**Kick-off: three-pole moulded case circuit breaker, 20 A**

Switchboard builders need a resettable breaker for small three-phase feeders. It protects the cables and lets an electrician switch the feeder off. We plan 100,000 a year.

**Electrical**
- 20 A, 600 V AC, 60 Hz, indoors at 40 °C; tested to UL 489.
- Holds 21 A; opens within an hour at 27 A.
- Opens without delay from 200 A, within 20%.
- Interrupts 25 kA at 480 V.
- All poles open together, even if the handle is held at ON.
- The handle shows on, off and tripped. It must not stay at OFF while a contact is welded shut.
- It can be tripped by hand as a test.

**Use**
- Hand force at most 50 N. The handle survives 80 N at its tip against its stops.
- 10,000 operations, 6,000 of them with current.
- From the front, a finger reaches nothing live. There is no earth connection.

**Fit**
- Panel: four M4 screws on 30 × 112 mm. Room on the panel is 100 × 185 mm, and 125 mm deep including the handle.
- Door: 1.5 mm thick, its back 78 mm off the panel. The opening is 85 mm wide and 70 mm high, centred 10 mm toward the supply end from the middle of the four screws. ON is toward the supply end.
- Terminals at 30 mm pitch, for bare stranded wire from 14 AWG to 1/0 (1.8 to 9.5 mm across), tightened from the front with a 6 mm hexagon key.
- Mass at most 1.6 kg.

**Our shop**
We mould plastics and stamp metal. The presses for this work stop at 63 tonnes. Assembly is by hand at benches, so the breaker should build up from one open side.

---

**Three jobs at very different speeds**

The brief asks for a slow answer at 27 A, a fast one at 200 A and a violent one at 25 kA. It also asks for a handle that never lies. I treat these as separate problems that meet at one trip bar and one crossbar.

The panel and terminals fix much of the layout. Three poles at 30 mm pitch make a case 90 mm wide, and two rows of terminals outside the 112 mm screw spacing bring it to 164 mm long. Supply wires enter at one end and load wires at the other. Between them, in line, lie arc chute, contacts, mechanism and trip unit.

**One mechanism, not three**

I could give each pole its own mechanism and tie the handles. But a pair of frames with the handle yoke round them is 31.4 mm wide, so three need 94 mm and don't fit a 30 mm pitch. One mechanism in the centre pole therefore turns a common crossbar, and all poles open together. The crossbar is phenolic, because it joins three phases. The steel drive pin passes under the centre arm without touching it.

A cam driven directly by the handle would be simpler, but then a slow hand would draw a slow arc. I choose a spring toggle. Two tension springs run from the knee of the links to the handle yoke. When the handle carries their line across the upper link pivot, the knee snaps over at its own speed. Each spring has a rate of about 13.3 N/mm and is stretched 4.2 mm at ON, which gives 55 N. The handle swings 31.5° between OFF and ON.

The upper links hang from a cradle, which a latch holds down. Release the latch and the cradle flies up, so the contacts open whatever the hand does. The yoke's anchor for the springs is placed so that, with a contact still closed, they pull the handle back to ON.

**Letting a weak strip release a strong spring**

The links hang 15.6 mm from the cradle's pivot, and the latch holds it at about 43 mm. That leaves about 35 N at the hook at ON, and some 90 N for a moment as the handle snaps the toggle open. If the trip bar held the cradle directly, greased friction of 0.15 at 13 mm radius would need 35 × 0.15 × 13/17 = 4.0 N from the bimetal's screw. So I add a second lever. The latch takes the load 5.6 mm from its pin and is held at 18.7 mm, which cuts the catch force to about 10 N and the friction share to 1.2 N. Cradle, latch and catch are case-hardened, because these faces must still slide after 10,000 operations.

A bimetal in each pole gives the delay. It is 16 × 1.2 mm, bends toward the bar, and carries a set screw for calibration. The catch bites 0.7 mm at 13 mm radius, which is 0.9 mm at the screw. With the 0.5 mm gap and play I allow 1.7 mm. I estimate 1.2 mm of bend at 21 A and 1.9 mm at 27 A.

The bimetal can't do the fast job. At 200 A it warms by about 30 K a second and needs some 50 K, so it would take nearly two seconds. I add a coil of 4.25 turns round a steel plunger. At 200 A, on the simple gap formula, the crest of the current pulls about 3.2 N across the 3 mm gap, against a 2.1 N return spring. The striker hits the same bar, and so does the test button.

**Contacts and arc**

Each moving arm is a 2.5 mm copper blade on its own pin and spring in the crossbar. The crossbar runs on 5.2° after the tips touch, which is 3.2 mm at the 35 mm tip radius before play. The spring then gives 26 N at 9 mm, so 26 × 9/35 = 6.7 N at the tip. Open, the tips stand about 15 mm apart.

A straight supply strap would carry current in the same direction as the arm. I fold the strap back under the tip instead, so that the two currents run opposite ways and a fault throws the arm open before the mechanism moves. The arc runs off along a steel runner into nine steel plates at 2.4 mm pitch. A nylon hood closes the chute toward the mechanism, and the gas leaves through a slotted fibre baffle and ducts at the supply end, away from the hand.

**Terminals for thin and thick wire**

A plain screw clamp that takes a 9.5 mm wire lets thin strands slip past the screw. I use a box lug with an M12 screw over a wire way only 9.8 mm wide, so the screw fills the way from side to side. The lugs are aluminium. Six in brass would add about 0.13 kg and use up most of the 0.2 kg left below the mass limit.

**Making it**

The two bases and the two covers screwed to them are hot-pressed BMC, which stands the arc and insulates all round. I split the base across its length, so each half needs one slide, for the openings in its own end. Walls have 0.6° draft. The front cover is flame-retardant polycarbonate with walls of about 2 mm, since it faces only the hand and the door. Handle, shields, cheeks and hoods are glass-filled nylon.

Frames, yoke, straps, levers and plates are stamped. Among the hardest to cut is the cradle, 2.5 mm thick with roughly 220 mm of edge. That takes about 220 × 2.5 mm × 400 MPa, or 220 kN, well inside 63 tonnes. The front cover's mould, 90 × 81.5 mm at up to 70 MPa, needs about 510 kN and fits too. Pins and plungers are cold-headed, springs are coiled, and the contact tips are pressed from silver-tin oxide. Screws, dowels, nuts and the button's clip are bought.

**Order of assembly**

Everything but the wire shields, which slide in from the ends, enters the open bases from above. Supply straps with their tips and lugs go in first, then chutes and baffles, the load-side base and the three trip units. The mechanism is riveted up on the bench with crossbar and arms, then lowered in and screwed down. The braids are welded to the tops of the bimetals while these still stand clear above the base. Trip bar and shields follow, then main cover, front cover and grip. Calibration is done with the trip cover off. That cover goes on last, and an adhesive film then hides two of its screws.

**Check against the brief**

- Panel holes: met, 30 × 112 mm. Room: met, 90 × 164 mm of 100 × 185 mm, and 109.5 mm deep of 125 mm with the handle upright.
- Door: met. The nose is 83.5 × 68 mm in an opening of 85 × 70 mm, and everything outside it stops at 77 mm, below the door's 78 mm.
- Wires: met by size, with a way 9.8 mm wide and 10 mm high. Pitch is 30 mm, and the 6 mm key enters from the front.
- Mass: met, about 1.4 kg against 1.6 kg.
- Finger safety from the front: met. The key holes are 7.8 mm wide and the handle's skirt closes its slot. The wire entries at the ends are 16 × 21 mm and do admit a finger, so the door has to guard them.
- No earth connection: met; the case insulates all round.
- Assembly from one open side: met, except for the six wire shields, which slide in from the ends.
- 100,000 a year: not shown. The bench hours have to be worked out.
- 21 A, 27 A and 200 A: to be tested at 40 °C. Every bimetal is calibrated. By the gap formula the plunger starts at 200 × √(2.1/3.2) = 162 A, barely above the 160 A allowed, so its spring may have to be stiffened.
- Common opening, opening with the handle held, handle positions, welded contact and test button: provided for, to be tested.
- Hand force: estimated at 12 to 28 N, to be tested. Stronger springs would feel firmer but load the latch more.
- 80 N on the handle: to be tested. If the nylon stub under the grip took it all, it would see 80 × 23.9/45 = 42 MPa.
- 10,000 operations, 6,000 with current: to be tested. The main springs' hooks are the weak spot, at an estimated 71 to 75% of the wire's strength as the toggle snaps open. Handbooks allow about 75% for a steady load and less for a repeated one, so the springs must be redrawn for less stress.
- 25 kA at 480 V: to be tested. I estimate that 0.45 million A²s passes, which heats the bimetal by about 350 K. From a warm start that ends above 400 °C and can spoil its calibration, so its alloy and section must be checked before release. At 600 V I would claim only about 14 kA. Silver-tungsten tips would resist the arc better, but the model has silver-tin oxide.
- 600 V and UL 489: not met at the terminals, the rest to be tested. The path between terminals through the screwed seam is only about 18 mm. At 600 V, UL 489 asks for 25.4 mm through air and 50.8 mm over surfaces, and passing the dielectric test doesn't replace that. From a lug round the sleeve to a panel screw it is only about 12 mm, so the spacing to earthed metal has to be worked out too. Before release, the insulation between the terminals must be reshaped so that every path keeps both distances. A tongue in the seam would have to be at least (50.8 - 18)/2 = 16.4 mm deep, against 2.8 mm now, and the path would still slip round its ends, beside the fixing screws and the barrier grooves. How to close those ends, and how to mould such a joint in walls 11.5 mm thick, has to be worked out. The model doesn't have this change yet: it still has the short path through the seam.

design.py (build123d, millimetres) builds the pieces and their assembly, and ends with product, the parts list, where each made piece names the folder of its shop programs. Its other words: bodies: what moves as one, the first standing still; joins: how the copies of a body hold; joints: a tree, each at 0 in the pose drawn; after: joints that move first; stops: copies that meet at the end of a range; loops: pins that close a linkage; followers: pushed along until they touch; springs: their two ends; order: each copy with the way it comes from, and how far; show: about six seconds of the product at work; stands: false if it is held, hung or bolted down; mounted: what a wall, door or bench holds; yearly: how many are made in a year; spec: the ratings, loads, sizes and flows of such a product; tools: tool points with their payload; harnesses: wires and cables with their ends, holds and runs, cut to length. Part 1 of 2:

FILE: design.py
"""Three-pole moulded case circuit breaker, 20 A, 600 V. It lies on its back, latched at OFF, line end toward +y."""
from math import acos, asin, atan2, cos, degrees, dist, hypot, radians, sin, sqrt, tan

from build123d import *


CUT = Mode.SUBTRACT
DRAFT, WALL, EDGE, PLAY = 0.6, 2, 0.6, 0.2
SLOPE = tan(radians(DRAFT))

# Case
WIDTH, END, PITCH = 90, 82, 30
POLES, WALLS, SIDES = (-PITCH, 0, PITCH), (-PITCH / 2, PITCH / 2), (-WIDTH / 2, WIDTH / 2)
SEAM, DECK, STEP, FACE, NOSE, CROWN = 43, 63, 72, 77, 81.5, 84.5
BASE_SPLIT, COVER_SPLIT, STEP_Y, FACE_Y, SOLE_Y = -19.5, -25.5, 56, 49, 50
NOSE_W, NOSE_Y, CROWN_W, CROWN_Y, DOME, DOME_R = 83.5, (-24, 44), 24.5, (-24, 40), (15, 47), 41
SLOT_W, SLOT_Y = 14.6, (-4.3, 32.3, 36)
MOUNT_D, MOUNT_WELL, MOUNT_RIM = 4.5, 8.5, 10.8  # panel fixing: four M4 on 30 x 112
SPIGOT_D, SPIGOT_Z = 7.8, 38  # sleeves that carry the fixing screws across the seam
GROOVE_W, GROOVE_D, END_SCREW_Y = 2, 3.4, 77  # keyhole grooves for phase barriers
SEAL_X, SEAL_D, SEAL_Y = 42, 3, (67, -33)
PLATE_W, PLATE_Y, FILM = 76, (-45.5, -27), 0.5
PILOT, NYLON_PILOT, CLEAR, WELL = 2.5, 2.3, 3.2, 6  # for 2.9 tapping screws; the brittle thermoset takes the wider pilot
FRONT_SCREWS, FRONT_SEAT = [(-41, 12), (41, 12)], 74
MAIN_SCREWS, MAIN_SEAT = [(x, y) for x in (-39.4, 39.4) for y in (-14, 21)], 49
TRIP_SCREWS, TIE_SCREWS = [(x, -37) for x in WALLS], [(x, -21) for x in (-19.3, 19.3)]  # trip cover and main cover to the trip base
FLOOR, ROOM_W, THICK_X, MECH_W, RIB_Y = 3, 24, 24, 29.2, 24
# Lips of the covers that lap the seam beside live metal: from x, to x, from y, to y
MAIN_LAPS = (42, 43.5, -9.5, 16.5), (41, 43.5, 25.8, 51.8), (17.5, 19, 25.8, 50), (24.3, 25.8, -19, 22.5), (42, 43.5, 54, 71.5)
TRIP_LAPS, LAP_Z = ((42, 43.5, -47.8, -25.8), (14.2, 15.8, -50.2, -41.2), (42, 43.5, -71.5, -54)), 39.2

# Terminals: box lugs for stranded wire of 14 to 1/0 AWG (1.8 to 9.5 across)
PAD_Z, STRAP_W, STRAP_T, STRAP_R, STRAP_END = 19.5, 12, 3, 2.5, 69
LUG_Y, LUG_L, LUG_W, LUG_Z, LUG_BORE, LUG_ROOF = 64, 15, 17.6, (13.5, 41.5), 9.8, 29.5
LUG_R = 4.5  # round shoulders keep the lug away from the case's seam
BIND_D, BIND_L, BIND_PITCH, BIND_GAP, BIND_ROOM, BIND_DRILL = 12, 20, 1.75, 1.75, 49.5, (10.2, 18)
STRAP_THREAD, STRAP_CLEAR, STRAP_WELL = 3, 3.4, 6.6  # M3 screws, pre-coated with thread locker
STRAP_SCREW_Y, BULKHEAD, CURTAIN_Z = 51.3, (52.2, 53.7), 36.3
SHIELD_W, SHIELD_L, TAB_W, TAB_Z, SILL, BRIDGE_Z = 22.8, 8.5, 9, 6.5, 13.2, 45.3
WIRE_W, WIRE_H, WIRE_Z = 16, 21, 25.2
DUCT, DUCT_X, DUCT_Z = (5, 8.4), 9, 7.5
END_SEAT = BRIDGE_Z + 1.6

# Contacts and arc chutes, points as (y, z)
SHAFT, SHAFT_D, OPEN, ARM_LIFT = (-1, 22.5), 10, 26.5, 32  # a fault current throws each arm fully open in the closed crossbar
ARM_PIN, DRIVE_PIN, TAIL_SEAT, REACH = (0, 1.5), (13, -6), (-9, 4), 35  # from the shaft, as the tips first touch
ARM_H, ARM_R, TAIL_END, CUP_Z, CUP_RIM, NOSE_END = 4.2, 2.3, -13.5, -11.5, -5, 23.5
POST_Y, POST_Z = (11, 17.5), 36.5  # posts of the cover, on which the opening crossbar lands
TIP, TIP_Y = (5, 6, 1.5), SHAFT[0] + REACH
LOOP_Y, LOOP_Z, LOOP_END = (22.5, 46), 5.5, 41.5
CHUTE_W, CHUTE_Y, CHUTE_TOP, CHEEK_T = 22, (27.4, 46.4), 44.4, 1.5
ARC_W, ARC_L, ARC_T, ARC_TAB, ARC_TABS, ARC_Y = 17, 16.4, 1, 4, (-4, 4), 37.6
ARC_Z = [22.8 + 2.4 * k for k in range(9)]
BAFFLE_W, BAFFLE_Y, BAFFLE_Z, BAFFLE_T = 23.6, 47, 9, 1
HOOD_Y, HOOD_TOP, HOOD_BEVEL = 25.6, 46.2, (4.1, 4.9)

# Toggle mechanism, points as (y, z); pins, horn and both latch faces get lasting MoS2 grease
HANDLE, HANGER = (14.3, 47), (26.3, 59.5)
FRAME_PINS = CRADLE, LATCH, CRADLE_STOP, LATCH_STOP = (41.5, 56), (-7, 50.5), (35.8, 48.3), (-10.5, 63)
OFF, RESET, ON, TRIP, LATCH_SWING = 18, 19.5, -13.5, 21.8, 16  # the handle's lean toward the load end; the swings of cradle and latch
UPPER, LOWER, SPUR, PAST = 18.5, 28.1, 11, 1  # links, the arm of their stop pin, and the degrees by which they pass centre at ON
LEVER_T, SHEET_T, BEND_R, SIDE_PLAY, LINK_R = 2.5, 1.5, 1.2, 0.1, 3.2
FRAME_X, YOKE_X, YOKE_TOP, YOKE_L, YOKE_SCREWS = 12.5, 14.2, 30, 13, (-5.5, 5.5)
EAR_Z, EAR_W, EAR_X, EAR_Y = 36, 7.5, 18.8, (-11, 20)
ANCHOR = 19.8, 21.2  # from the handle's pivot; while any contact is closed, the springs pull on the ON side of that pivot
PIN_D, NECK_D, STUD_D, YOKE_PIN_D, KNEE_D, SPACER_D, HEAD_H, RUN = 4, 2.8, 4, 3.5, 3, 5.5, 0.7, 0.1
RIM_R, LATCH_LAP, HORN_LEAN = 43.5, 1.2, 3  # the horn is picked up late, so the toggle folds before the cradle resets
SPRING_X, NOTCH, NOTCH_W, KNEE_L, YOKE_HEAD_D, KNURL_BITE, TIGHT = 8.45, 0.25, 1.4, 22, 5, 0.05, 0.02
SKIRT_R, SKIRT_T, SKIRT_W, SKIRT_ENDS = DOME_R - WALL - 0.5, 1.4, 19.6, (-50, 43)
STUB, STUB_TOP, GRIP_SEAT = (9.4, 5.4), 51, 53
GRIP_W, GRIP_ROOT, GRIP_TOP, GRIP_R, GRIP_RIBS = 13.2, 9.2, 62.5, 4, (51, 54, 57)

# Trip unit, points as (y, z), but magnet, foot screw and button as (x, y)
BAR, BAR_D, BAR_CAP, PADDLE_T, FINGER_Z, SHELF_Z = (-28.5, SEAM), 5, (-32.5, 47.5), 9, -2.4, 1
CATCH_L, CATCH_R, CATCH_T, BITE = 13, 3.6, 2, 0.7
LATCH_ENDS, LOAD_END = ((-25, 50), (-13, 57)), -45.5
BIMETAL_Y, BIMETAL_Z, BIMETAL_W, BIMETAL_T, ROOT_Z, BRAID_X, BRAID_Z = -44.4, (7, 63.6), 16, 1.2, 15.5, 5, 58
SET_X, SET_Z, SET_GAP = -4.4, 60, 0.5
MAGNET, MAGNET_W, MAGNET_T, MAGNET_R, FOOT_SCREW = (-4.8, -35.6), 13, 2, 1, (7, -35.3)
COIL_WIRE, COIL_R, COIL_PITCH, COIL_TURNS, COIL_TOP, SLEEVE = 2.5, 5.35, 2.65, 4.25, 32.7, (8, 7)  # pulls the plunger from 200 A
COIL_LEADS, LEAD_R = (15, 11.4, 14), 3
CORE_D, CORE_NECK, CORE_Z, COLLAR_D, COLLAR_H, PLUNGER_Z, PLUNGER_HOLE, STROKE = 6.8, 8.25, 27, 9.6, 1.5, 6, 7.5, 3
STRIKER_D, STRIKER_L, STRIKER_HOLE, STRIKE = 2, 20, 2.4, 0.85  # the last of the stroke lifts the trip bar's finger
BUTTON, BUTTON_CAP, BUTTON_SEAT, BUTTON_GAP, BUTTON_TRAVEL = (-7.3, -22.4), (5.4, 6.6), 73, 0.75, 1.5
STEM, CLIP_D, CLIP_T = 2.5, 1.9, 0.5  # the button's square stem, grooved for a DIN 6799 clip
GUIDE, WELL_END = (-19.8, 57), 47  # edge and underside of the bridge that guides the button; the far end of the mechanism's well

# Coil springs: wire, outside, active coils, free length
MAIN_SPRING, CONTACT_SPRING, LATCH_SPRING = (1.4, 7.5, 13, 27.6), (0.9, 6.8, 6.5, 19.9), (0.4, 5, 7, 19)
PLUNGER_SPRING, BUTTON_SPRING = (0.5, 9, 3, 15.2), (0.4, 4.6, 6, 13.5)


def turned(point, angle, shift=(0, 0)):
    c, s = cos(radians(angle)), sin(radians(angle))
    return shift[0] + point[0] * c - point[1] * s, shift[1] + point[0] * s + point[1] * c


def rel(point, origin):
    return point[0] - origin[0], point[1] - origin[1]


def heading(a, b):
    return degrees(atan2(b[1] - a[1], b[0] - a[0]))


def apex(a, from_a, b, from_b):
    """The corner of a triangle that lies to the left of its side a-b."""
    d = dist(a, b)
    return turned((from_a, 0), heading(a, b) + degrees(acos((from_a ** 2 + d * d - from_b ** 2) / (2 * from_a * d))), a)


# Places that follow from the sizes
PIN, PIVOT = turned(DRIVE_PIN, OPEN, SHAFT), turned(ARM_PIN, OPEN, SHAFT)
KNEE = apex(PIN, LOWER, HANGER, UPPER)
PIN_ON = apex(HANGER, UPPER + LOWER, SHAFT, hypot(*DRIVE_PIN))
SHUT = heading(SHAFT, PIN_ON) - heading((0, 0), DRIVE_PIN)  # the crossbar at ON, past first touch
HANG = 90 + heading(HANGER, PIN_ON) + PAST  # the upper links at ON, from plumb
FOLD = HANG - 90 - heading(HANGER, KNEE)
SPUR_PIN = turned((-SPUR, 0), -HANG)
HOOK = turned(ANCHOR, OFF, HANDLE)
PULL = heading(KNEE, HOOK)
MAIN_ENDS = turned((NOTCH - (KNEE_D + MAIN_SPRING[0]) / 2, 0), PULL, KNEE), turned(((YOKE_PIN_D + MAIN_SPRING[0]) / 2 - NOTCH, 0), PULL, HOOK)
CONTACT_ENDS = turned((TAIL_SEAT[0], CUP_Z), OPEN, SHAFT), turned(TAIL_SEAT, OPEN, SHAFT)
ARM_END = REACH + TIP[1] / 2
ARM_STOP = turned(rel((ARM_END - ARM_R, ARM_H - ARM_R), ARM_PIN), SHUT + ARM_LIFT, turned(ARM_PIN, SHUT, SHAFT))[1] + ARM_R
LEDGE = apex(LATCH, sqrt(dist(LATCH, BAR) ** 2 - CATCH_L ** 2), BAR, CATCH_L)  # here the latch pulls straight away from the trip bar's axis
SEAT_Z = PAD_Z - STRAP_T
COIL_LOW = SEAT_Z + MAGNET_T + COIL_WIRE / 2
COIL_HIGH = COIL_LOW + COIL_TURNS * COIL_PITCH
SLEEVE_L = COIL_TOP - SEAT_Z - MAGNET_T - PLAY
STRIKER_Z = BAR[1] + FINGER_Z + STRIKE - STROKE - STRIKER_L
CORE_STEPS = (CORE_D, CORE_Z, COIL_TOP), (CORE_NECK, COIL_TOP, COIL_TOP + MAGNET_T), (COLLAR_D, COIL_TOP + MAGNET_T, COIL_TOP + MAGNET_T + COLLAR_H)
PLUNGER_STEPS = (COLLAR_D, PLUNGER_Z, PLUNGER_Z + COLLAR_H), (CORE_D, PLUNGER_Z + COLLAR_H, CORE_Z - STROKE)
PLUNGER_ENDS = (MAGNET[1], PLUNGER_Z + COLLAR_H), (MAGNET[1], SEAT_Z)
BUTTON_ENDS = (BUTTON[1], DECK), (BUTTON[1], BUTTON_SEAT)
UPPER_X = LEVER_T / 2 + SIDE_PLAY + SHEET_T / 2
LOWER_X = UPPER_X + SIDE_PLAY + SHEET_T
SPACER_L = FRAME_X - LEVER_T / 2 - SIDE_PLAY


# Features that several pieces share

def drafted(sketch, zs, mode=Mode.ADD, plane=Plane.XY, edge=0):
    """Extrudes a sketch from level zs[0] to zs[1], narrowing by the draft; edge rounds the far rim."""
    solids = []
    for face in sketch.faces():
        solid = Solid.extrude(face, (0, 0, abs(zs[1] - zs[0])))
        solid = solid.draft(solid.faces().sort_by(Axis.Z)[1:-1], Plane.XY, DRAFT)
        if edge:
            solid = solid.fillet(edge, solid.edges().group_by(Axis.Z)[-1])
        solids.append(plane.offset(zs[0]) * (solid if zs[1] > zs[0] else solid.mirror(Plane.XY)))
    add(solids, mode=mode)


def block(width, ys, zs, xs=(0,), mode=Mode.ADD, r=0, **more):
    """Drafted blocks or pockets, centred on each of xs."""
    with BuildSketch() as plan:
        with Locations([(x, sum(ys) / 2) for x in xs]):
            Rectangle(width, abs(ys[1] - ys[0]))
        if r:
            fillet(plan.vertices(), r)
    drafted(plan.sketch, zs, mode, **more)


def peg(d, places, zs, mode=Mode.ADD, **more):
    """Drafted bosses or wells."""
    with BuildSketch() as plan:
        with Locations(places):
            Circle(d / 2)
    drafted(plan.sketch, zs, mode, **more)


def rod(d, places, zs, mode=Mode.ADD, plane=Plane.XY):
    """Plain cylinders or holes."""
    with BuildSketch(plane.offset(zs[0])) as plan:
        with Locations(places):
            Circle(d / 2)
    extrude(plan.sketch, zs[1] - zs[0], mode=mode)


def outline(*corners, mirrored=False, mode=Mode.ADD):
    """A polygon of (u, v) or (u, v, radius) corners; mirrored adds its other half."""
    if mirrored:
        corners += tuple((-u, *rest) for u, *rest in reversed(corners) if u)
    face = Face(Wire.make_polygon([c[:2] for c in corners]))
    for u, v, *r in corners:
        if r:
            face = face.fillet_2d(r[0], [face.vertices().sort_by_distance((u, v))[0]])
    add(face if face.normal_at().Z > 0 else -face, mode=mode)


def holes(d, *places):
    with Locations(*places):
        Circle(d / 2, mode=CUT)


def tang(seat, way):
    """Corners of a tang that stands in a coil spring."""
    return [(*turned((u, v), way, seat), r) for u, v, r in ((0, -1.4, 0.3), (2.5, -1.4, 1.25), (2.5, 1.4, 1.25), (0, 1.4, 0.3))]


def case(ys, zs, edge=0):
    """A slab of the case, grooved for phase barriers at its terminal end, ys[1]."""
    e = ys[1] / END
    block(WIDTH, ys, zs, edge=edge)
    wider = 2 * SLOPE * abs(zs[1] - zs[0])
    block(GROOVE_W + wider, (e * END_SCREW_Y, e * (END + 1)), zs[::-1], WALLS + SIDES, CUT)
    peg(GROOVE_D + wider, [(x, e * END_SCREW_Y) for x in WALLS + SIDES], zs[::-1], CUT)


def shield_outline(gap=0):
    half, tab, low = SHIELD_W / 2 + gap, TAB_W / 2 + gap, SILL + PLAY - gap
    outline((tab, TAB_Z - gap, 0.5), (tab, low, 0.5), (half, low, 0.5), (half, SEAM + PLAY, 2 + gap), mirrored=True)


def end_openings(e):
    """Shield windows and ducts in the end e; at the line end the ducts run through and vent the arc."""
    with BuildPart() as cores:
        with BuildSketch() as windows:
            with Locations([(x, 0) for x in POLES]):
                shield_outline(PLAY)
        drafted(windows.sketch, (-e * END, -e * (END - SHIELD_L)), plane=Plane.XZ)
        block(DUCT[0], (DUCT_Z - DUCT[1] / 2, DUCT_Z + DUCT[1] / 2), (-e * END, -e * (BAFFLE_Y + WALL if e > 0 else LUG_Y)),
              [x + s * DUCT_X for x in POLES for s in (-1, 1)], r=0.6, plane=Plane.XZ)
    return cores.part


def terminal_base(e):
    """Lug pockets, strap seats, shield windows and fixing holes in the end e of a base."""
    mounts = [(x, e * STEP_Y) for x in WALLS]
    block(WIDTH - 5, (e * (END - SHIELD_L), e * END), (SEAM, BRIDGE_Z))
    block(GROOVE_W + 0.1, (e * END_SCREW_Y, e * (END + 1)), (BRIDGE_Z, SEAM), WALLS, CUT)
    peg(GROOVE_D + 0.1, [(x, e * END_SCREW_Y) for x in WALLS], (BRIDGE_Z, SEAM), CUT)
    block(WIDTH + 2, (e * SOLE_Y, e * (END + 1)), (0, 1), mode=CUT)
    peg(7.5, mounts, (1, 0))
    block(8, (e * 62.5, e * 76.5), (1, 0), POLES, r=1)
    block(LUG_W + 0.9, (e * BULKHEAD[1], e * (END - SHIELD_L + 0.4)), (BRIDGE_Z, LUG_Z[0]), POLES, CUT)
    block(STRAP_W + 0.8, (e * (STRAP_SCREW_Y - 3.5), e * STEP_Y), (SEAM, SEAT_Z), POLES, CUT)
    block(STRAP_W, (e * (STRAP_SCREW_Y - 3), e * STEP_Y), (FLOOR, SEAT_Z), POLES)
    peg(PILOT + 0.1, [(x, e * STRAP_SCREW_Y) for x in POLES], (SEAT_Z, 5.5), CUT)
    peg(STRAP_WELL, [(x, e * LUG_Y) for x in POLES], (LUG_Z[0], LUG_Z[0] - 2.2), CUT)
    add(end_openings(e), mode=CUT)
    rod(CLEAR, [(x, e * END_SCREW_Y) for x in POLES], (SEAM, BRIDGE_Z), CUT)
    peg(MOUNT_D + 2 * SLOPE * SEAM, mounts, (SEAM, 0), CUT)
    peg(SPIGOT_D + 2 * PLAY, mounts, (SEAM, SPIGOT_Z - 0.3), CUT)
    block(2, (e * 61, e * 71), (SEAM, SEAM - 3), WALLS, CUT)


def terminal_cover(e):
    """Key holes and screw wells in the end e of a cover; a tongue behind each lug stops the wire, a curtain before it screens the screw."""
    mounts, screws = [(x, e * STEP_Y) for x in WALLS], [(x, e * END_SCREW_Y) for x in POLES]
    block(WIDTH - 5 + 2 * PLAY, (e * (END - SHIELD_L - PLAY), e * (END + 1)), (SEAM, BRIDGE_Z), mode=CUT)
    block(LUG_W, (e * 57, e * 71), (SEAM, BIND_ROOM), POLES, CUT)
    block(3.5, (e * 61.5, e * 70.5), (SEAM, DECK - 3), [x + s * 7.5 for x in POLES for s in (-1, 1)], CUT, r=1)
    block(LUG_W + 0.5, (e * (BULKHEAD[1] + PLAY), e * (LUG_Y - LUG_L / 2 - PLAY)), (SEAM, PAD_Z + 0.3), POLES)
    block(LUG_W + 0.5, (e * (LUG_Y + LUG_L / 2 + PLAY), e * (END - SHIELD_L - PLAY)), (SEAM, CURTAIN_Z), POLES)
    block(1.6, (e * 61.2, e * 70.8), (SEAM, SEAM - 2.8), WALLS)
    with BuildSketch() as keys:
        with Locations([(x, e * (LUG_Y - 0.7)) for x in POLES]):
            SlotOverall(9.2, 7.8, rotation=90)
    drafted(keys.sketch, (DECK, BRIDGE_Z), CUT)
    peg(WELL + PLAY, screws, (DECK, END_SEAT), CUT)
    rod(CLEAR, screws, (SEAM, END_SEAT), CUT)
    peg(MOUNT_WELL, mounts, (DECK, MAIN_SEAT), CUT)
    peg(SPIGOT_D, mounts, (SEAM, SPIGOT_Z))
    peg(MOUNT_D + 2 * SLOPE * (MAIN_SEAT - SPIGOT_Z), mounts, (MAIN_SEAT, SPIGOT_Z), CUT)
    peg(SEAL_D, [(s * SEAL_X, e * SEAL_Y[0]) for s in (-1, 1)], (DECK, DECK - 6), CUT)


def step_notches(e):
    """Rebated notches in the step at the end e, which clear the fixing screws."""
    places = [(x, e * STEP_Y) for x in WALLS + SIDES]
    peg(MOUNT_WELL + 0.3, places, (STEP, DECK), CUT)
    peg(MOUNT_RIM, places, (STEP, STEP - 1), CUT)
    block(MOUNT_RIM - 0.3, (e * (STEP_Y - 1), e * (STEP_Y + 1)), (STEP, DECK), WALLS + SIDES, CUT)


def dovetails(gap, mode):
    with BuildSketch() as plan:
        with Locations([(x, BASE_SPLIT) for x, y in TIE_SCREWS]):
            outline((1.8 + gap, -1), (3.3 + gap, 3 + gap, 0.6), mirrored=True)
    drafted(plan.sketch, (SEAM, 15), mode)


def laps(runs, gap=0, mode=Mode.ADD):
    """Lips of a cover, or their rebates in a base."""
    for x0, x1, y0, y1 in runs:
        block(x1 - x0 + 2 * gap, (y0 - gap, y1 + gap), (SEAM, LAP_Z - gap), (-(x0 + x1) / 2, (x0 + x1) / 2), mode)


# Case

def make_base():
    with BuildPart() as part:
        case((BASE_SPLIT - 2, END), (SEAM, 0))
        block(WIDTH + 4, (BASE_SPLIT - 5, BASE_SPLIT), (SEAM, 0), mode=CUT)  # leans as the trip base does
        # Pole chambers
        outer = PITCH + ROOM_W / 2
        block(MECH_W, (BASE_SPLIT - 3, RIB_Y), (SEAM, FLOOR), mode=CUT, r=1)
        block(outer - THICK_X, (BASE_SPLIT - 3, RIB_Y), (SEAM, FLOOR), [s * (outer + THICK_X) / 2 for s in (-1, 1)], CUT, r=1)
        for x, y in MAIN_SCREWS:
            block(8, (y - 4.2, y + 4.2), (FLOOR, SEAM), [x * 1.02])
        block(STRAP_W + 1.2, (LOOP_Y[0] - 0.8, ARC_Y), (SEAM, LOOP_Z), POLES, CUT)
        block(2 * FRAME_X, (RIB_Y - 1, HOOD_Y + 0.1), (SEAM, EAR_Z + 2.5), mode=CUT)
        block(CHUTE_W, (HOOD_Y - PLAY, BULKHEAD[0]), (SEAM, LOOP_Z), POLES, CUT)
        block(BAFFLE_W + 1, (BAFFLE_Y - 1, BAFFLE_Y + 1), (SEAM, BAFFLE_Z), POLES, CUT)
        # Crossbar bearings and seats of the side frames
        seat = (SHAFT_D + PLAY) / 2
        with BuildSketch(Plane.YZ):
            with Locations(SHAFT):
                Circle(seat)
                outline((seat, 0), (seat + SLOPE * 25, 25), mirrored=True)
        extrude(amount=PITCH, both=True, mode=CUT)
        block(2 * EAR_X + 7, (EAR_Y[0] - EAR_W / 2 - 0.4, EAR_Y[1] + EAR_W / 2 + 0.4), (SEAM, EAR_Z), mode=CUT, r=2)
        rod(PILOT, [(s * EAR_X, y) for s in (-1, 1) for y in EAR_Y], (EAR_Z, EAR_Z - 9), CUT)
        rod(PILOT, MAIN_SCREWS, (SEAM, SEAM - 8), CUT)
        block(5, (7, 20), (0, 24), (-EAR_X, EAR_X), CUT, r=1.5)
        laps(MAIN_LAPS, PLAY, CUT)
        dovetails(0.1, CUT)
        terminal_base(1)
    return part.part


def make_trip_base():
    with BuildPart() as part:
        case((BASE_SPLIT, -END), (SEAM, 0))
        # Chambers, windows for the braids, plunger stops and pads for the magnet frames
        block(ROOM_W, (-49.2, BASE_SPLIT - 3), (SEAM, FLOOR), POLES, CUT, r=1)
        block(16, (BASE_SPLIT - 5, BASE_SPLIT + 2), (SEAM, 17), (-THICK_X - 8, THICK_X + 8), CUT)
        block(21, (BASE_SPLIT - 5, BASE_SPLIT + 2), (SEAM, 17), mode=CUT)
        block(7, (BASE_SPLIT - 5.2, BASE_SPLIT - 1), (FLOOR, SEAM), [x for x, y in TIE_SCREWS], r=1.5)
        peg(CORE_D, [(x + MAGNET[0], MAGNET[1]) for x in POLES], (FLOOR, PLUNGER_Z))
        block(10, (FOOT_SCREW[1] - 4.5, FOOT_SCREW[1] + 5.5), (FLOOR, SEAT_Z), [x + FOOT_SCREW[0] + 0.6 for x in POLES])
        peg(PILOT + 0.1, [(x + FOOT_SCREW[0], FOOT_SCREW[1]) for x in POLES], (SEAT_Z, SEAT_Z - 8.5), CUT)
        rod(BAR_D + PLAY, [BAR], (-PITCH, PITCH), CUT, Plane.YZ)
        laps(TRIP_LAPS, PLAY, CUT)
        dovetails(0, Mode.ADD)
        rod(PILOT, TRIP_SCREWS + TIE_SCREWS, (SEAM, SEAM - 8), CUT)
        terminal_base(-1)
    return part.part


def make_main_cover():
    with BuildPart() as part:
        case((COVER_SPLIT, END), (SEAM, DECK))
        # Mechanism well, accessory pockets, seats of the arc hoods and stop posts
        for width, *ys, z in ((21, GUIDE[0], 0, SEAM), (34.8, -15.5, 31.3, SEAM), (34.8, -15.5, 43.5, 52), (30.4, 0, WELL_END, SEAM)):
            block(width, ys, (DECK, z), mode=CUT)
        block(20.4, (COVER_SPLIT - 1, GUIDE[0] + 1), (SEAM, GUIDE[1]), mode=CUT)
        block(23, (COVER_SPLIT + 3, 49.5), (DECK, MAIN_SEAT), (-31, 31), CUT, r=1.5)
        peg(WELL, TIE_SCREWS, (DECK, MAIN_SEAT), CUT)
        peg(7, FRONT_SCREWS, (MAIN_SEAT, DECK))
        rod(PILOT, FRONT_SCREWS, (DECK, DECK - 9), CUT)
        peg(CLEAR + 0.1, MAIN_SCREWS + TIE_SCREWS, (MAIN_SEAT, SEAM), CUT)
        block(CHUTE_W, (HOOD_Y - PLAY, BULKHEAD[0]), (SEAM, HOOD_TOP + 0.1), POLES, CUT)
        block(3.2, POST_Y, (SEAM, POST_Z), [x + s * 3.7 for x in POLES[::2] for s in (-1, 1)])
        block(STEM + 0.35, [BUTTON[1] + s * (STEM + 0.35) / 2 for s in (-1, 1)], (DECK, GUIDE[1]), [BUTTON[0]], CUT)
        # Bearing caps of the crossbar, and of the trip bar, which is calibrated with the trip cover off
        block(6.3, (SHAFT[0] - 5.15, SHAFT[0] + 5.15), (SEAM, SHAFT[1] + 3.5), (-20.6, 20.6))
        block(PITCH - ROOM_W, (BAR_CAP[0], COVER_SPLIT + 1), (SEAM, BAR_CAP[1]), WALLS)
        rod(SHAFT_D + PLAY, [SHAFT], (-PITCH, PITCH), CUT, Plane.YZ)
        rod(BAR_D + PLAY, [BAR], (-PITCH, PITCH), CUT, Plane.YZ)
        laps(MAIN_LAPS)
        terminal_cover(1)
    return part.part


def vent_slots():
    with BuildPart() as cores:
        block(11.8, (DECK + 0.1, DECK + 2.7), (STEP_Y + 0.5, STEP_Y - 3), POLES, r=0.4, plane=Plane.XZ)
    return cores.part


def make_trip_cover():
    with BuildPart() as part:
        case((COVER_SPLIT, -END), (SEAM, FACE), EDGE)
        for y, z in ((FACE_Y, STEP), (STEP_Y, DECK)):
            block(WIDTH + 4, (-END - 2, -y), (FACE, z), mode=CUT)
        fillet([e for e in part.edges().filter_by(Axis.X) if any(dist((e.center().Y, e.center().Z), p) < 0.5 for p in ((-FACE_Y, FACE), (-STEP_Y, STEP), (-END, DECK)))], EDGE - 0.1)
        # Chambers and screw wells
        block(ROOM_W - 1, (-46.5, COVER_SPLIT + 3), (SEAM, STEP - 3), POLES, CUT, r=1)
        block(17, (-BULKHEAD[1], -45), (SEAM, STEP - 3), POLES, CUT, r=1)
        block(17, (-45, COVER_SPLIT - 3), (STEP - 3, FACE - 3), POLES, CUT, r=1)
        peg(9.2, TRIP_SCREWS, (STEP - 3, SEAM + 3))
        block(10, (BAR_CAP[0] - PLAY, COVER_SPLIT + 1), (SEAM, BAR_CAP[1] + PLAY), WALLS, CUT)
        laps(TRIP_LAPS)
        block(PLATE_W + 0.4, (PLATE_Y[0] - 0.2, PLATE_Y[1] + 0.2), (FACE, FACE - FILM - 0.1), mode=CUT)
        peg(WELL + 0.4, TRIP_SCREWS, (FACE, MAIN_SEAT), CUT)
        rod(CLEAR, TRIP_SCREWS, (SEAM, MAIN_SEAT), CUT)
        peg(SEAL_D, [(s * SEAL_X, SEAL_Y[1]) for s in (-1, 1)], (FACE, FACE - 6), CUT)
        peg(1.8, [(0, -50.2)], (STEP, STEP - 1.5), CUT)
        add(vent_slots(), mode=CUT)
        step_notches(-1)
        terminal_cover(-1)
    return part.part


def button_outline(gap=0):
    w, h = BUTTON_CAP[0] / 2 + gap, BUTTON_CAP[1] + gap
    outline((-w, -gap), (w, -gap), (w, h - 1.2), (w - 1.2, h), (-w, h))


def make_front_cover():
    with BuildPart() as room:
        rear = COVER_SPLIT + WALL
        with BuildSketch(Plane.YZ):
            with Locations(HANDLE):
                Circle(DOME_R - WALL)
        extrude(amount=CROWN_W, both=True)
        block(CROWN_W - 2 * WALL, CROWN_Y, (NOSE - WALL, HANDLE[1] + DOME_R), mode=Mode.INTERSECT)
        block(WIDTH - 2 * WALL, (rear, STEP_Y - WALL), (DECK, STEP - WALL), r=1)
        block(WIDTH - 2 * WALL - 0.4, (rear + 0.2, FACE_Y - WALL), (STEP - WALL, FACE - WALL), r=1)
        block(NOSE_W - 2 * WALL, (NOSE_Y[0] + 1.2, NOSE_Y[1] - WALL), (FACE - WALL, NOSE - WALL), r=1)
        for ys in (CROWN_Y[0] + 1.3, SLOT_Y[0] - 2.3), (SLOT_Y[1] + 3.2, CROWN_Y[1] - WALL):  # the ribs between close on the handle's skirt
            block(CROWN_W - 3.6, ys, (NOSE - WALL, CROWN - WALL))
        block(7, (COVER_SPLIT - 1, rear + 2), (DECK, FACE - WALL), [BUTTON[0]])
        peg(MOUNT_WELL + 2 * WALL + 0.5, [(x, STEP_Y) for x in WALLS + SIDES], (STEP, DECK), CUT)
        peg(6, [(0, 53)], (STEP, STEP - 6), CUT)
        peg(10.4, FRONT_SCREWS, (NOSE, FRONT_SEAT - WALL), CUT)
        peg(6.6, FRONT_SCREWS, (FRONT_SEAT, DECK), CUT)
    with BuildPart() as part:
        block(WIDTH, (COVER_SPLIT, STEP_Y), (DECK, FACE), edge=EDGE)
        block(WIDTH + 4, (FACE_Y, END), (FACE, STEP), mode=CUT)
        fillet([e for e in part.edges().filter_by(Axis.X) if any(dist((e.center().Y, e.center().Z), p) < 0.5 for p in ((FACE_Y, FACE), (STEP_Y, STEP)))], EDGE - 0.1)
        block(NOSE_W, NOSE_Y, (FACE, NOSE), edge=EDGE)
        block(CROWN_W, CROWN_Y, (FACE, CROWN), edge=0.4)
        with BuildSketch(Plane.YZ):
            with Locations(DOME):
                Circle(DOME_R)
            split(bisect_by=Plane.ZX.offset(CROWN))
        extrude(amount=CROWN_W / 2 - 0.5, both=True)
        add(room.part, mode=CUT)
        with BuildSketch(Plane.YZ):
            outline((SLOT_Y[0] + 1.1, NOSE), (SLOT_Y[1], NOSE), (SLOT_Y[1], CROWN - 1), (SLOT_Y[2], CROWN), (SLOT_Y[2], 90), (SLOT_Y[0], 90), (SLOT_Y[0], CROWN))
        extrude(amount=SLOT_W / 2, both=True, mode=CUT)
        with BuildSketch() as opening:
            with Locations(BUTTON):
                button_outline(PLAY)
        drafted(opening.sketch, (CROWN, CROWN - WALL), CUT)
        # Label seats with their knock-outs, the trim grooves, the badge's seat, and the marks for OFF, tripped and ON
        block(20, (-18, 32), (NOSE, NOSE - 0.3), (-26.2, 26.2), CUT, r=1.5)
        peg(3.5, [(-19, 10.5), (19, 10.5)], (NOSE, NOSE - 0.9), CUT)
        block(27.5, (33.5, 35.5), (NOSE, NOSE - 0.3), (-26.2, 26.2), CUT)
        block(21, (36.3, 40), (NOSE, NOSE - 0.3), [27.5], CUT, r=0.6)
        block(20, (-13.5, -8.5), (CROWN, CROWN - 0.3), mode=CUT, r=0.6)
        block(12.5, (-22.7, -15.5), (CROWN, CROWN - 0.3), [3.75], CUT, r=0.6)
        peg(2.8, [(9.6, 1)], (CROWN + 2, CROWN - 0.2), CUT)
        block(3, (15.2, 16.2), (CROWN + 4, CROWN + 3.1), [9.6], CUT)
        block(1, (26.5, 30), (CROWN + 3, CROWN + 0.5), [9.6], CUT)
        with BuildSketch() as notches:
            with Locations([(x * 1.1, y) for x, y in FRONT_SCREWS]):
                SlotCenterToCenter(0.2 * FRONT_SCREWS[1][0], 6.6)
        drafted(notches.sketch, (NOSE, FRONT_SEAT), CUT)
        peg(CLEAR + PLAY, FRONT_SCREWS, (FRONT_SEAT, DECK), CUT)
        peg(SEAL_D, [(0, 53)], (STEP, STEP - 4), CUT)
        step_notches(1)
    return part.part


def make_face_plate():
    with BuildPart() as part:
        with BuildSketch():
            RectangleRounded(PLATE_W, PLATE_Y[1] - PLATE_Y[0], 0.5)
        extrude(amount=FILM)
    return part.part


def make_lug_shield():
    """Its face lies on y = 0 and looks toward -y."""
    with BuildSketch() as mouth:
        with Locations((0, WIRE_Z)):
            Circle(WIRE_H / 2)
            Rectangle(WIRE_W, WIRE_H + 1, mode=Mode.INTERSECT)
        fillet([v for v in mouth.vertices() if abs(v.X) > 1], 5)
    with BuildSketch() as body:
        shield_outline()
    with BuildSketch() as pockets:
        with Locations((-5.7, 36.3), (5.7, 36.3)):
            Rectangle(6.8, 7)
        with Locations((0, WIRE_Z)):
            Circle(WIRE_H / 2 + 1.7, mode=CUT)
        fillet(pockets.vertices(), 0.4)
    with BuildPart() as part:
        drafted(body.sketch, (0, -SHIELD_L), plane=Plane.XZ)
        drafted(mouth.sketch, (0, -SHIELD_L), CUT, Plane.XZ)
        drafted(pockets.sketch, (0, WALL - SHIELD_L), CUT, Plane.XZ)
        block(5.2, (9.2, 12.3), (0, WALL - SHIELD_L), mode=CUT, r=0.4, plane=Plane.XZ)
        add(shield_pilot(), mode=CUT)
    return part.part


def shield_pilot():
    with BuildPart() as core:
        rod(NYLON_PILOT, [(0, END - END_SCREW_Y)], (SEAM + 1, END_SEAT - 10.1))
    return core.part


# Handle and test button

def make_handle_slider():
    """Upright, about the handle's pivot. The skirt closes the slot."""
    with BuildPart() as part:
        with BuildSketch(Plane.YZ):
            Circle(SKIRT_R)
            Circle(SKIRT_R - SKIRT_T, mode=CUT)
            outline((0, 0), *[turned((0, 70), a) for a in SKIRT_ENDS], mode=Mode.INTERSECT)
        extrude(amount=SKIRT_W, both=True)
        block(SKIRT_W + 0.3, (-40, 40), (20, 40), mode=Mode.INTERSECT)
        under = SKIRT_R - SKIRT_T + 0.1
        for s in (-1, 1):
            block(5.5, (s * (YOKE_L / 2 + 0.05), s * (YOKE_L / 2 + 1.8)), (under, YOKE_TOP - SHEET_T), YOKE_SCREWS)
        block(1.6, (-YOKE_L / 2 - 1, YOKE_L / 2 + 1), (under, YOKE_TOP), YOKE_SCREWS)
        peg(6, [(x, 0) for x in YOKE_SCREWS], (under, YOKE_TOP))
        block(GRIP_W, (-GRIP_ROOT / 2, GRIP_ROOT / 2), (SKIRT_R - 1, SKIRT_R + 0.1))
        block(STUB[0], (-STUB[1] / 2, STUB[1] / 2), (SKIRT_R, STUB_TOP), r=1)
        rod(NYLON_PILOT, [(x, 0) for x in YOKE_SCREWS], (YOKE_TOP, YOKE_TOP + 6.2), CUT)
        rod(NYLON_PILOT, [(0, 0)], (STUB_TOP, GRIP_SEAT - 10.3), CUT)
    return part.part


def grip_socket():
    with BuildPart() as core:
        block(STUB[0] + PLAY, (-STUB[1] / 2 - 0.1, STUB[1] / 2 + 0.1), (SKIRT_R, STUB_TOP), r=1)
    return core.part


def grip_well():
    with BuildPart() as core:
        peg(WELL - 0.1, [(0, 0)], (GRIP_TOP + 1, GRIP_SEAT))
        rod(CLEAR, [(0, 0)], (STUB_TOP, GRIP_SEAT))
    return core.part


def make_handle_grip():
    with BuildPart() as part:
        with BuildSketch(Plane.YZ):
            outline((GRIP_ROOT / 2, SKIRT_R + 0.1), (GRIP_R, GRIP_TOP - GRIP_R), mirrored=True)
            with Locations((0, GRIP_TOP - GRIP_R)):
                Circle(GRIP_R)
            holes(2.4, *[(s * (GRIP_R + 0.9), z) for s in (-1, 1) for z in GRIP_RIBS])
        extrude(amount=GRIP_W, both=True)
        with BuildSketch():
            outline((GRIP_W / 2 - 0.1, -6), (GRIP_W / 2, 0), (GRIP_W / 2 - 0.1, 6), mirrored=True)
        extrude(amount=GRIP_TOP + 1, mode=Mode.INTERSECT)
        add([grip_socket(), grip_well()], mode=CUT)
    return part.part


def make_test_button():
    with BuildPart() as part:
        block(BUTTON_CAP[0], (CROWN - 3, CROWN + 0.2), (0, -BUTTON_CAP[1]), plane=Plane.XZ)
        chamfer(part.edges().filter_by(Axis.Z).group_by(Axis.Y)[-1].sort_by(Axis.X)[-1], 1.2)
        # Neck, flange, spring guide and stem
        block(3.6, (BUTTON_SEAT + 1, CROWN - 2), (0, -2.2), plane=Plane.XZ)
        with Locations((0, 0, BUTTON_SEAT + 0.8)):
            Box(5, 5, 1.6)
        shoulder, foot, groove = DECK + BUTTON_TRAVEL, BAR[1] + SHELF_Z + BUTTON_GAP, GUIDE[1] - CLIP_T
        rod(3.6, [(0, 0)], (shoulder, BUTTON_SEAT))
        rod(CLIP_D, [(0, 0)], (foot, shoulder))
        for low, high in ((foot, groove), (GUIDE[1] + 0.05, shoulder)):
            with Locations((0, 0, (low + high) / 2)):
                Box(STEM, STEM, high - low)
    return part.part


# Current path

def make_lug():
    """The wire way is narrower than the screw, whose thread runs down its sides: no strand gets past the point."""
    slot, ledge, (d, z) = STRAP_W / 2 + PLAY, PAD_Z + PLAY, BIND_DRILL
    with BuildPart() as part:
        with BuildSketch(Plane.XZ):
            outline((LUG_W / 2, LUG_Z[0], 1), (LUG_W / 2, LUG_Z[1], LUG_R), mirrored=True)
            outline((slot, SEAT_Z, 0.2), (slot, ledge, 0.2), (LUG_BORE / 2, ledge), (LUG_BORE / 2, LUG_ROOF, 1), mirrored=True, mode=CUT)
        extrude(amount=LUG_L / 2, both=True)
        with BuildSketch(Plane.XZ):
            outline((0, z - 0.3 * d), (d / 2, z), (BIND_D / 2, PAD_Z), (BIND_D / 2, LUG_Z[1]), (0, LUG_Z[1]))
        revolve(axis=Axis.Z, mode=CUT)
        rod(STRAP_CLEAR, [(0, 0)], (LUG_Z[0], PAD_Z), CUT)
    return part.part


def make_line_strap():
    """Folded back under the tip, so that a fault current repels the arm."""
    t, r, big, (near, far) = STRAP_T, STRAP_R, STRAP_R + STRAP_T, LOOP_Y
    with BuildPart() as part:
        with BuildSketch(Plane.YZ):
            outline((STRAP_END, PAD_Z), (far - t, PAD_Z, big), (far - t, LOOP_Z + t, r), (near + t, LOOP_Z + t, r), (near + t, PAD_Z - t, r), (LOOP_END, PAD_Z - t),
                    (LOOP_END, PAD_Z), (near, PAD_Z, big), (near, LOOP_Z, big), (far, LOOP_Z, big), (far, PAD_Z - t, r), (STRAP_END, PAD_Z - t))
        extrude(amount=STRAP_W / 2, both=True)
        rod(STRAP_THREAD, [(0, LUG_Y)], (PAD_Z - t, PAD_Z), CUT)
        rod(CLEAR, [(0, STRAP_SCREW_Y)], (PAD_Z - t, PAD_Z), CUT)
    return part.part


def make_load_strap():
    with BuildPart() as part:
        with BuildSketch(Plane.XY.offset(SEAT_Z)):
            outline((STRAP_W / 2, -STRAP_END, 1.5), (STRAP_W / 2, LOAD_END, 1.5), mirrored=True)
            holes(STRAP_THREAD, (0, -LUG_Y))
            holes(CLEAR, (0, -STRAP_SCREW_Y))
        extrude(amount=STRAP_T)
    return part.part


def make_contact_tip():
    with BuildPart() as part:
        with BuildSketch():
            RectangleRounded(*TIP[:2], 0.8)
        extrude(amount=TIP[2])
        chamfer(part.edges().group_by(Axis.Z)[-1], 0.3)
    return part.part


def make_arc_runner():
    with BuildPart() as part:
        with BuildSketch():
            outline((2.5, 0, 1), (7, 5, 1), (7, 8.5, 1), mirrored=True)
        extrude(amount=ARC_T)
    return part.part


def make_moving_arm():
    """About the crossbar's axis; the contact spring lifts its tail."""
    low = TAIL_SEAT[1]
    with BuildPart() as part:
        with BuildSketch(Plane.YZ):
            outline((ARM_END, 0, 0.6), (ARM_END, ARM_H, ARM_R), (22, ARM_H, 10), (-4, low + 4, 10), (TAIL_END, low + 4, 1), (TAIL_END, low, 1), *tang(TAIL_SEAT, -90),
                    (-4.3, low, 1), (-4.3, -2.6, 3.8), (2.5, -2.6, 4), (6, 0, 3))
            holes(KNEE_D - TIGHT, ARM_PIN)
        extrude(amount=LEVER_T / 2, both=True)
    return part.part


def make_crossbar(drilled=True):
    """The drive pin passes under the centre arm, so no metal joins the mechanism to a pole."""
    back, slot, links = TAIL_END - 1, LEVER_T + 0.5, 2 * LOWER_X + SHEET_T + 0.8
    with BuildPart() as part:
        for width, xs, y, z in ((2 * (PITCH - THICK_X) - 1, POLES[::2], 9.5, -7), (16, [0], DRIVE_PIN[0] + 5, DRIVE_PIN[1] - 5)):
            for end, level in ((NOSE_END, 7.5), (NOSE_END, -3.2), (y, z), (-3.5, CUP_Z - 1.8)):
                block(width, (back, end), (0, level), xs, r=1)
        block(WIDTH, (back - 1, -SHAFT_D / 2), (8, CUP_RIM), mode=CUT)
        with BuildSketch(Plane.YZ):
            outline(*[turned((y, POST_Z - SHAFT[1] + z), -OPEN) for y, z in ((0, 0), (25, 0), (25, 9), (0, 9))])
        extrude(amount=WIDTH / 2, both=True, mode=CUT)
        rod(SHAFT_D, [(0, 0)], (-PITCH, PITCH), plane=Plane.YZ)
        block(slot, (back - 1, NOSE_END + 1), (8, 0), POLES, CUT)
        block(slot, (back - 1, 7.5), (8, -3.2), POLES, CUT)
        block(links, (9.2, NOSE_END + 1), (8, 0), mode=CUT)
        block(links + 0.1, (9.2, NOSE_END - WALL), (CUP_Z, 0), mode=CUT)
        peg(CONTACT_SPRING[1] + 0.7, [(x, TAIL_SEAT[0]) for x in POLES], (CUP_RIM, CUP_Z), CUT)
        if drilled:
            rod(KNEE_D + RUN, [ARM_PIN, DRIVE_PIN], SIDES, CUT, Plane.YZ)
    return part.part


def make_arc_plate(staked=True):
    """Its tabs pass through the cheeks and are spread behind them."""
    half, end, out, tab = ARC_W / 2, ARC_L / 2, ARC_W / 2 + CHEEK_T, ARC_TAB / 2
    side = [(half, tab), (out, tab), (out, tab + 0.4), (out + 0.5, tab + 0.4)] if staked else [(half, tab), (out + 0.6, tab)]
    tabs = [(x, y + s * v) for y in ARC_TABS for s in (-1, 1) for x, v in side[::-s]]
    with BuildPart() as part:
        with BuildSketch():
            outline((0, 4, 0.8), (3.5, 0.2, 2), (4, -end, 1), (half, -end, 1), *tabs, (half, end, 1), mirrored=True)
        extrude(amount=ARC_T)
    return part.part


def make_chute_cheek():
    near, far = CHUTE_Y
    with BuildPart() as part:
        with BuildSketch(Plane.YZ):
            outline((near, LOOP_Z, 1), (far, LOOP_Z, 1), (far, CHUTE_TOP, 1), (near + 3.1, CHUTE_TOP, 1), (near, CHUTE_TOP - 3.7, 1))
            with Locations([(ARC_Y + y, z + ARC_T / 2) for y in ARC_TABS for z in ARC_Z]):
                Rectangle(ARC_TAB + 0.15, ARC_T + 0.15, mode=CUT)
        extrude(amount=CHEEK_T / 2, both=True)
    return part.part


def make_arc_hood():
    """Roof and curtain shut the chute off from the mechanism; a pad stops the blown-open arm."""
    (run, rise), inner = HOOD_BEVEL, CHUTE_Y[0] - PLAY
    with BuildPart() as part:
        block(CHUTE_W - 0.3, (HOOD_Y, BULKHEAD[0] - PLAY), (HOOD_TOP, PAD_Z + 0.3))
        with BuildSketch(Plane.YZ):
            outline((inner - 0.25, PAD_Z), (inner, CHUTE_TOP - 3.7), (inner + 3.1, CHUTE_TOP), (END, CHUTE_TOP), (END, PAD_Z))
            outline((HOOD_Y, HOOD_TOP - rise), (HOOD_Y + run, HOOD_TOP), (HOOD_Y, HOOD_TOP))
        extrude(amount=CHUTE_W, both=True, mode=CUT)
        block(6, (inner + 1.3, inner + 5.5), (CHUTE_TOP + 0.1, ARM_STOP))
        block(LEVER_T + 1.5, (HOOD_Y - 1, inner + 3), (PAD_Z, ARM_STOP), mode=CUT)
    return part.part


def make_vent_baffle():
    notch, half, top = STRAP_W / 2 + 0.3, BAFFLE_W / 2, CHUTE_W / 2 - PLAY
    with BuildPart() as part:
        with BuildSketch(Plane.XZ):
            outline((notch, PAD_Z + 0.1, 1), (notch, BAFFLE_Z, 1), (half, BAFFLE_Z, 1), (half, LAP_Z - 2, 1), (top, LAP_Z - 0.3, 1), (top, CHUTE_TOP - 0.1, 1), mirrored=True)
            with Locations((0, 32)), GridLocations(0, 6.7, 1, 3):
                SlotOverall(14, 3.2, mode=CUT)
        extrude(amount=BAFFLE_T / 2, both=True)
    return part.part


# Toggle mechanism

def make_right_frame():
    """Its shoulder stops the yoke's pin at ON, its post the yoke's web at reset."""
    t, slit, knuckle = SHEET_T, 1.8, EAR_Z + SHEET_T + BEND_R
    (a, b), (c, d) = [(y - EAR_W / 2, y + EAR_W / 2) for y in EAR_Y]
    relief, cap, sill, nose = knuckle + t, SHAFT[1] + 4.2, SEAM + 0.6, CRADLE[0] + 4
    shoulder = [(*turned((hypot(*ANCHOR) + u, -YOKE_PIN_D / 2), heading((0, 0), ANCHOR) + ON, HANDLE), 2) for u in (4.5, -4.5)]
    post = [(*turned((-YOKE_L / 2 - u, YOKE_TOP + v), RESET, HANDLE), r) for u, v, r in ((0, -7, 2), (0, 0.8, 0.8), (4.5, 0.8, 2))]
    with BuildPart() as part:
        with BuildSketch(Plane.YZ):
            outline((d, knuckle), (d, sill, 1), (CRADLE_STOP[0] + 3, sill, 3), (nose, 51, 4), (nose, 60, 4), *shoulder, (22, 66, 10), *post, (a, LATCH_STOP[1] + 2.5, 4), (a, knuckle), (b, knuckle), (b, relief, 0.8),
                    (b + slit, relief, 0.8), (b + slit, cap, 0.5), (SHAFT[0] + 5, cap, 0.5), (8, relief, 2), (c, relief, 0.8), (c, knuckle))
            holes(SHAFT_D + PLAY, SHAFT)
            holes(NECK_D + RUN, *FRAME_PINS)
            holes(STUD_D + RUN, HANDLE)
        extrude(amount=t)
        tip = EAR_X - FRAME_X + 3.2
        with BuildSketch(*[Plane.XZ.offset(-y) for y in EAR_Y]):
            outline((0, relief), (0, EAR_Z, BEND_R + t), (tip, EAR_Z), (tip, EAR_Z + t), (t, EAR_Z + t, BEND_R), (t, relief))
        extrude(amount=EAR_W / 2, both=True)
        fillet(part.edges().filter_by(Axis.Z).group_by(Axis.X)[-1], 2.5)
        rod(CLEAR, [(EAR_X - FRAME_X, y) for y in EAR_Y], (EAR_Z, EAR_Z + t), CUT)
    return part.part


def make_left_frame():
    return mirror(make_right_frame(), Plane.YZ)


def make_handle_yoke():
    """The cradle's horn swings through the notch in its web."""
    t, half, (y, z) = SHEET_T, YOKE_L / 2, ANCHOR
    with BuildPart() as part:
        with BuildSketch(Plane.XZ):
            outline((YOKE_X, YOKE_TOP - t, BEND_R), (YOKE_X, -5), (YOKE_X + t, -5), (YOKE_X + t, YOKE_TOP, BEND_R + t), mirrored=True)
        extrude(amount=PITCH, both=True)
        with BuildSketch(Plane.YZ):
            outline((-3.4, -3.6, 3), (1.6, -3.6, 3), (y + 3.7, z - 1.5, 3.4), (y + 3.7, z + 3.7, 3.4), (half, z + 3.7, 1.5), (half, 33), (-half, 33), (-half, 22, 5))
            holes(NECK_D + RUN, (0, 0))
            holes(YOKE_PIN_D + RUN, ANCHOR)
        extrude(amount=PITCH, both=True, mode=Mode.INTERSECT)
        with BuildSketch(Plane.XY.offset(YOKE_TOP)):
            outline((2.2, 0, 1), (2.2, half + 1), mirrored=True)
        extrude(amount=-t, mode=CUT)
        rod(CLEAR, [(x, 0) for x in YOKE_SCREWS], (YOKE_TOP - t, YOKE_TOP), CUT)
    return part.part


def make_cradle():
    """Tip for the latch, rim that holds the latch aside when tripped, saddle for the links' stop pin, horn for the yoke's pin, tail for the frames' pin."""
    hanger = rel(HANGER, CRADLE)
    y, z = hanger[0] - SPUR, hanger[1] - PIN_D / 2
    horn = [(*turned((u - YOKE_PIN_D / 2, v), HORN_LEAN, rel(HOOK, CRADLE)), r) for u, v, r in ((0, -9.2, 1.6), (0, 0.8, 1.25), (-2.4, 0.8, 1.25))]
    way = heading(CRADLE, CRADLE_STOP) + degrees(asin((PIN_D / 2 + 3.6) / dist(CRADLE, CRADLE_STOP))) + TRIP
    tail = [(*turned(p, way), 1.25) for p in ((3.6, -3.6), (9.1, -3.6), (9.1, 1.5))]
    with BuildPart() as part:
        with BuildSketch(Plane.YZ):
            outline((-RIM_R - 1, 0), (-RIM_R - 1, -17.5), (-35.3, -17.5, 1.3), (-38, -2.2, 2), (-30.5, -2.2, 2), (-28.5, -5, 3), *tail, (5, 4.6, 4.5), (-1.8, 4.6, 3), (-5.3, 2.8, 2.2),
                    (-11, 6.3, 8), *horn, (y + 4, z, 2), (y - 2.5, z, 2), (y - 5.5, 3.5, 3), (6 - RIM_R, 3.5, 3), (3 - RIM_R, 0, 1.3))
            Circle(RIM_R, mode=Mode.INTERSECT)
            holes(PIN_D + RUN, (0, 0), hanger)
        extrude(amount=LEVER_T / 2, both=True)
    return part.part

def make_latch():
    """The cradle's tip lifts its hook, close to the pivot; the trip catch holds its long tail, and a frame pin stops its crest."""
    y, z = rel((CRADLE[0] - RIM_R + LATCH_LAP, CRADLE[1]), LATCH)
    seat, push, way = rel(LATCH_ENDS[1], LATCH), heading(*LATCH_ENDS[::-1]), heading(LATCH, LEDGE)
    lean = heading(LATCH, LATCH_STOP) - degrees(asin(PIN_D / 2 / dist(LATCH, LATCH_STOP))) - LATCH_SWING
    crest = [(*turned(p, lean), 1.3) for p in ((14.5, -2.9), (14.5, 0), (9.8, 0))]
    with BuildPart() as part:
        with BuildSketch(Plane.YZ):
            outline((4.6, -3.4, 4.5), (4.6, z, 0.3), (y, z), *crest, (*turned((0, -3.8), push, seat), 0.6), *tang(seat, push), (*turned((0, 3), push, seat), 0.6), (-5.2, -2, 4),
                    turned((22, 0), way - 17), turned((22, 0), way), (*turned((14, 0), way), 3))
            Circle(dist(LATCH, LEDGE) + BITE, mode=Mode.INTERSECT)
            holes(PIN_D + RUN, (0, 0))
        extrude(amount=LEVER_T / 2, both=True)
    return part.part


def make_upper_link():
    """The pin in its third corner lands on the cradle at ON."""
    with BuildPart() as part:
        with BuildSketch(Plane.YZ):
            outline((0, 0), SPUR_PIN, (0, -UPPER))
            offset(amount=LINK_R)
            holes(NECK_D + RUN, (0, 0), SPUR_PIN)
            holes(KNEE_D - KNURL_BITE, (0, -UPPER))
        extrude(amount=SHEET_T / 2, both=True)
    return part.part


def make_lower_link():
    with BuildPart() as part:
        with BuildSketch(Plane.YZ):
            SlotCenterPoint((LOWER / 2, 0), (0, 0), 2 * LINK_R)
            holes(KNEE_D + RUN, (0, 0), (LOWER, 0))
        extrude(amount=SHEET_T / 2, both=True)
    return part.part


def stepped(steps, grooves=None):
    """A pin along z from (diameter, from, to) steps; grooves: the diameter that is grooved for the main springs' hooks."""
    with BuildPart() as part:
        for d, *zs in steps:
            rod(d, [(0, 0)], zs)
        chamfer([part.edges().sort_by(Axis.Z)[k] for k in (0, -1)], 0.2)
        if grooves:
            with BuildSketch(Plane.XZ):
                with Locations((grooves / 2, -SPRING_X), (grooves / 2, SPRING_X)):
                    Rectangle(2 * NOTCH, NOTCH_W)
            revolve(axis=Axis.Z, mode=CUT)
    return part.part


def shoulder_pin(half):
    out = half + SHEET_T
    return stepped([(NECK_D, -out, out), (PIN_D, -half, half), (PIN_D, out, out + HEAD_H), (PIN_D, -out, -out - HEAD_H)])


def make_frame_pin():
    return shoulder_pin(FRAME_X)


def make_link_pin():
    return shoulder_pin(LEVER_T / 2 + SIDE_PLAY)


def make_knee_pin():
    return stepped([(KNEE_D, -KNEE_L / 2, KNEE_L / 2)], KNEE_D)


def make_yoke_pin():
    out = YOKE_X + SHEET_T
    return stepped([(YOKE_HEAD_D, -out - 1, -out), (YOKE_PIN_D, -out, out), (YOKE_HEAD_D, out, out + HEAD_H)], YOKE_PIN_D)


def make_yoke_stud():
    out = YOKE_X + SHEET_T
    return stepped([(STUD_D, FRAME_X, YOKE_X), (NECK_D, YOKE_X, out), (PIN_D, out, out + HEAD_H)])


def tube(outer, bore, length):
    with BuildPart() as part:
        rod(outer, [(0, 0)], (0, length))
        rod(bore, [(0, 0)], (0, length), CUT)
    return part.part


def make_spacer():
    return tube(SPACER_D, PIN_D + 0.2, SPACER_L)


def coil(spring, ends):
    return tube(spring[1], spring[1] - 2 * spring[0], dist(*ends))


def make_main_spring():
    return coil(MAIN_SPRING, MAIN_ENDS)


def make_contact_spring():
    return coil(CONTACT_SPRING, CONTACT_ENDS)


def make_latch_spring():
    return coil(LATCH_SPRING, LATCH_ENDS)


def make_plunger_spring():
    return coil(PLUNGER_SPRING, PLUNGER_ENDS)


def make_button_spring():
    return coil(BUTTON_SPRING, BUTTON_ENDS)
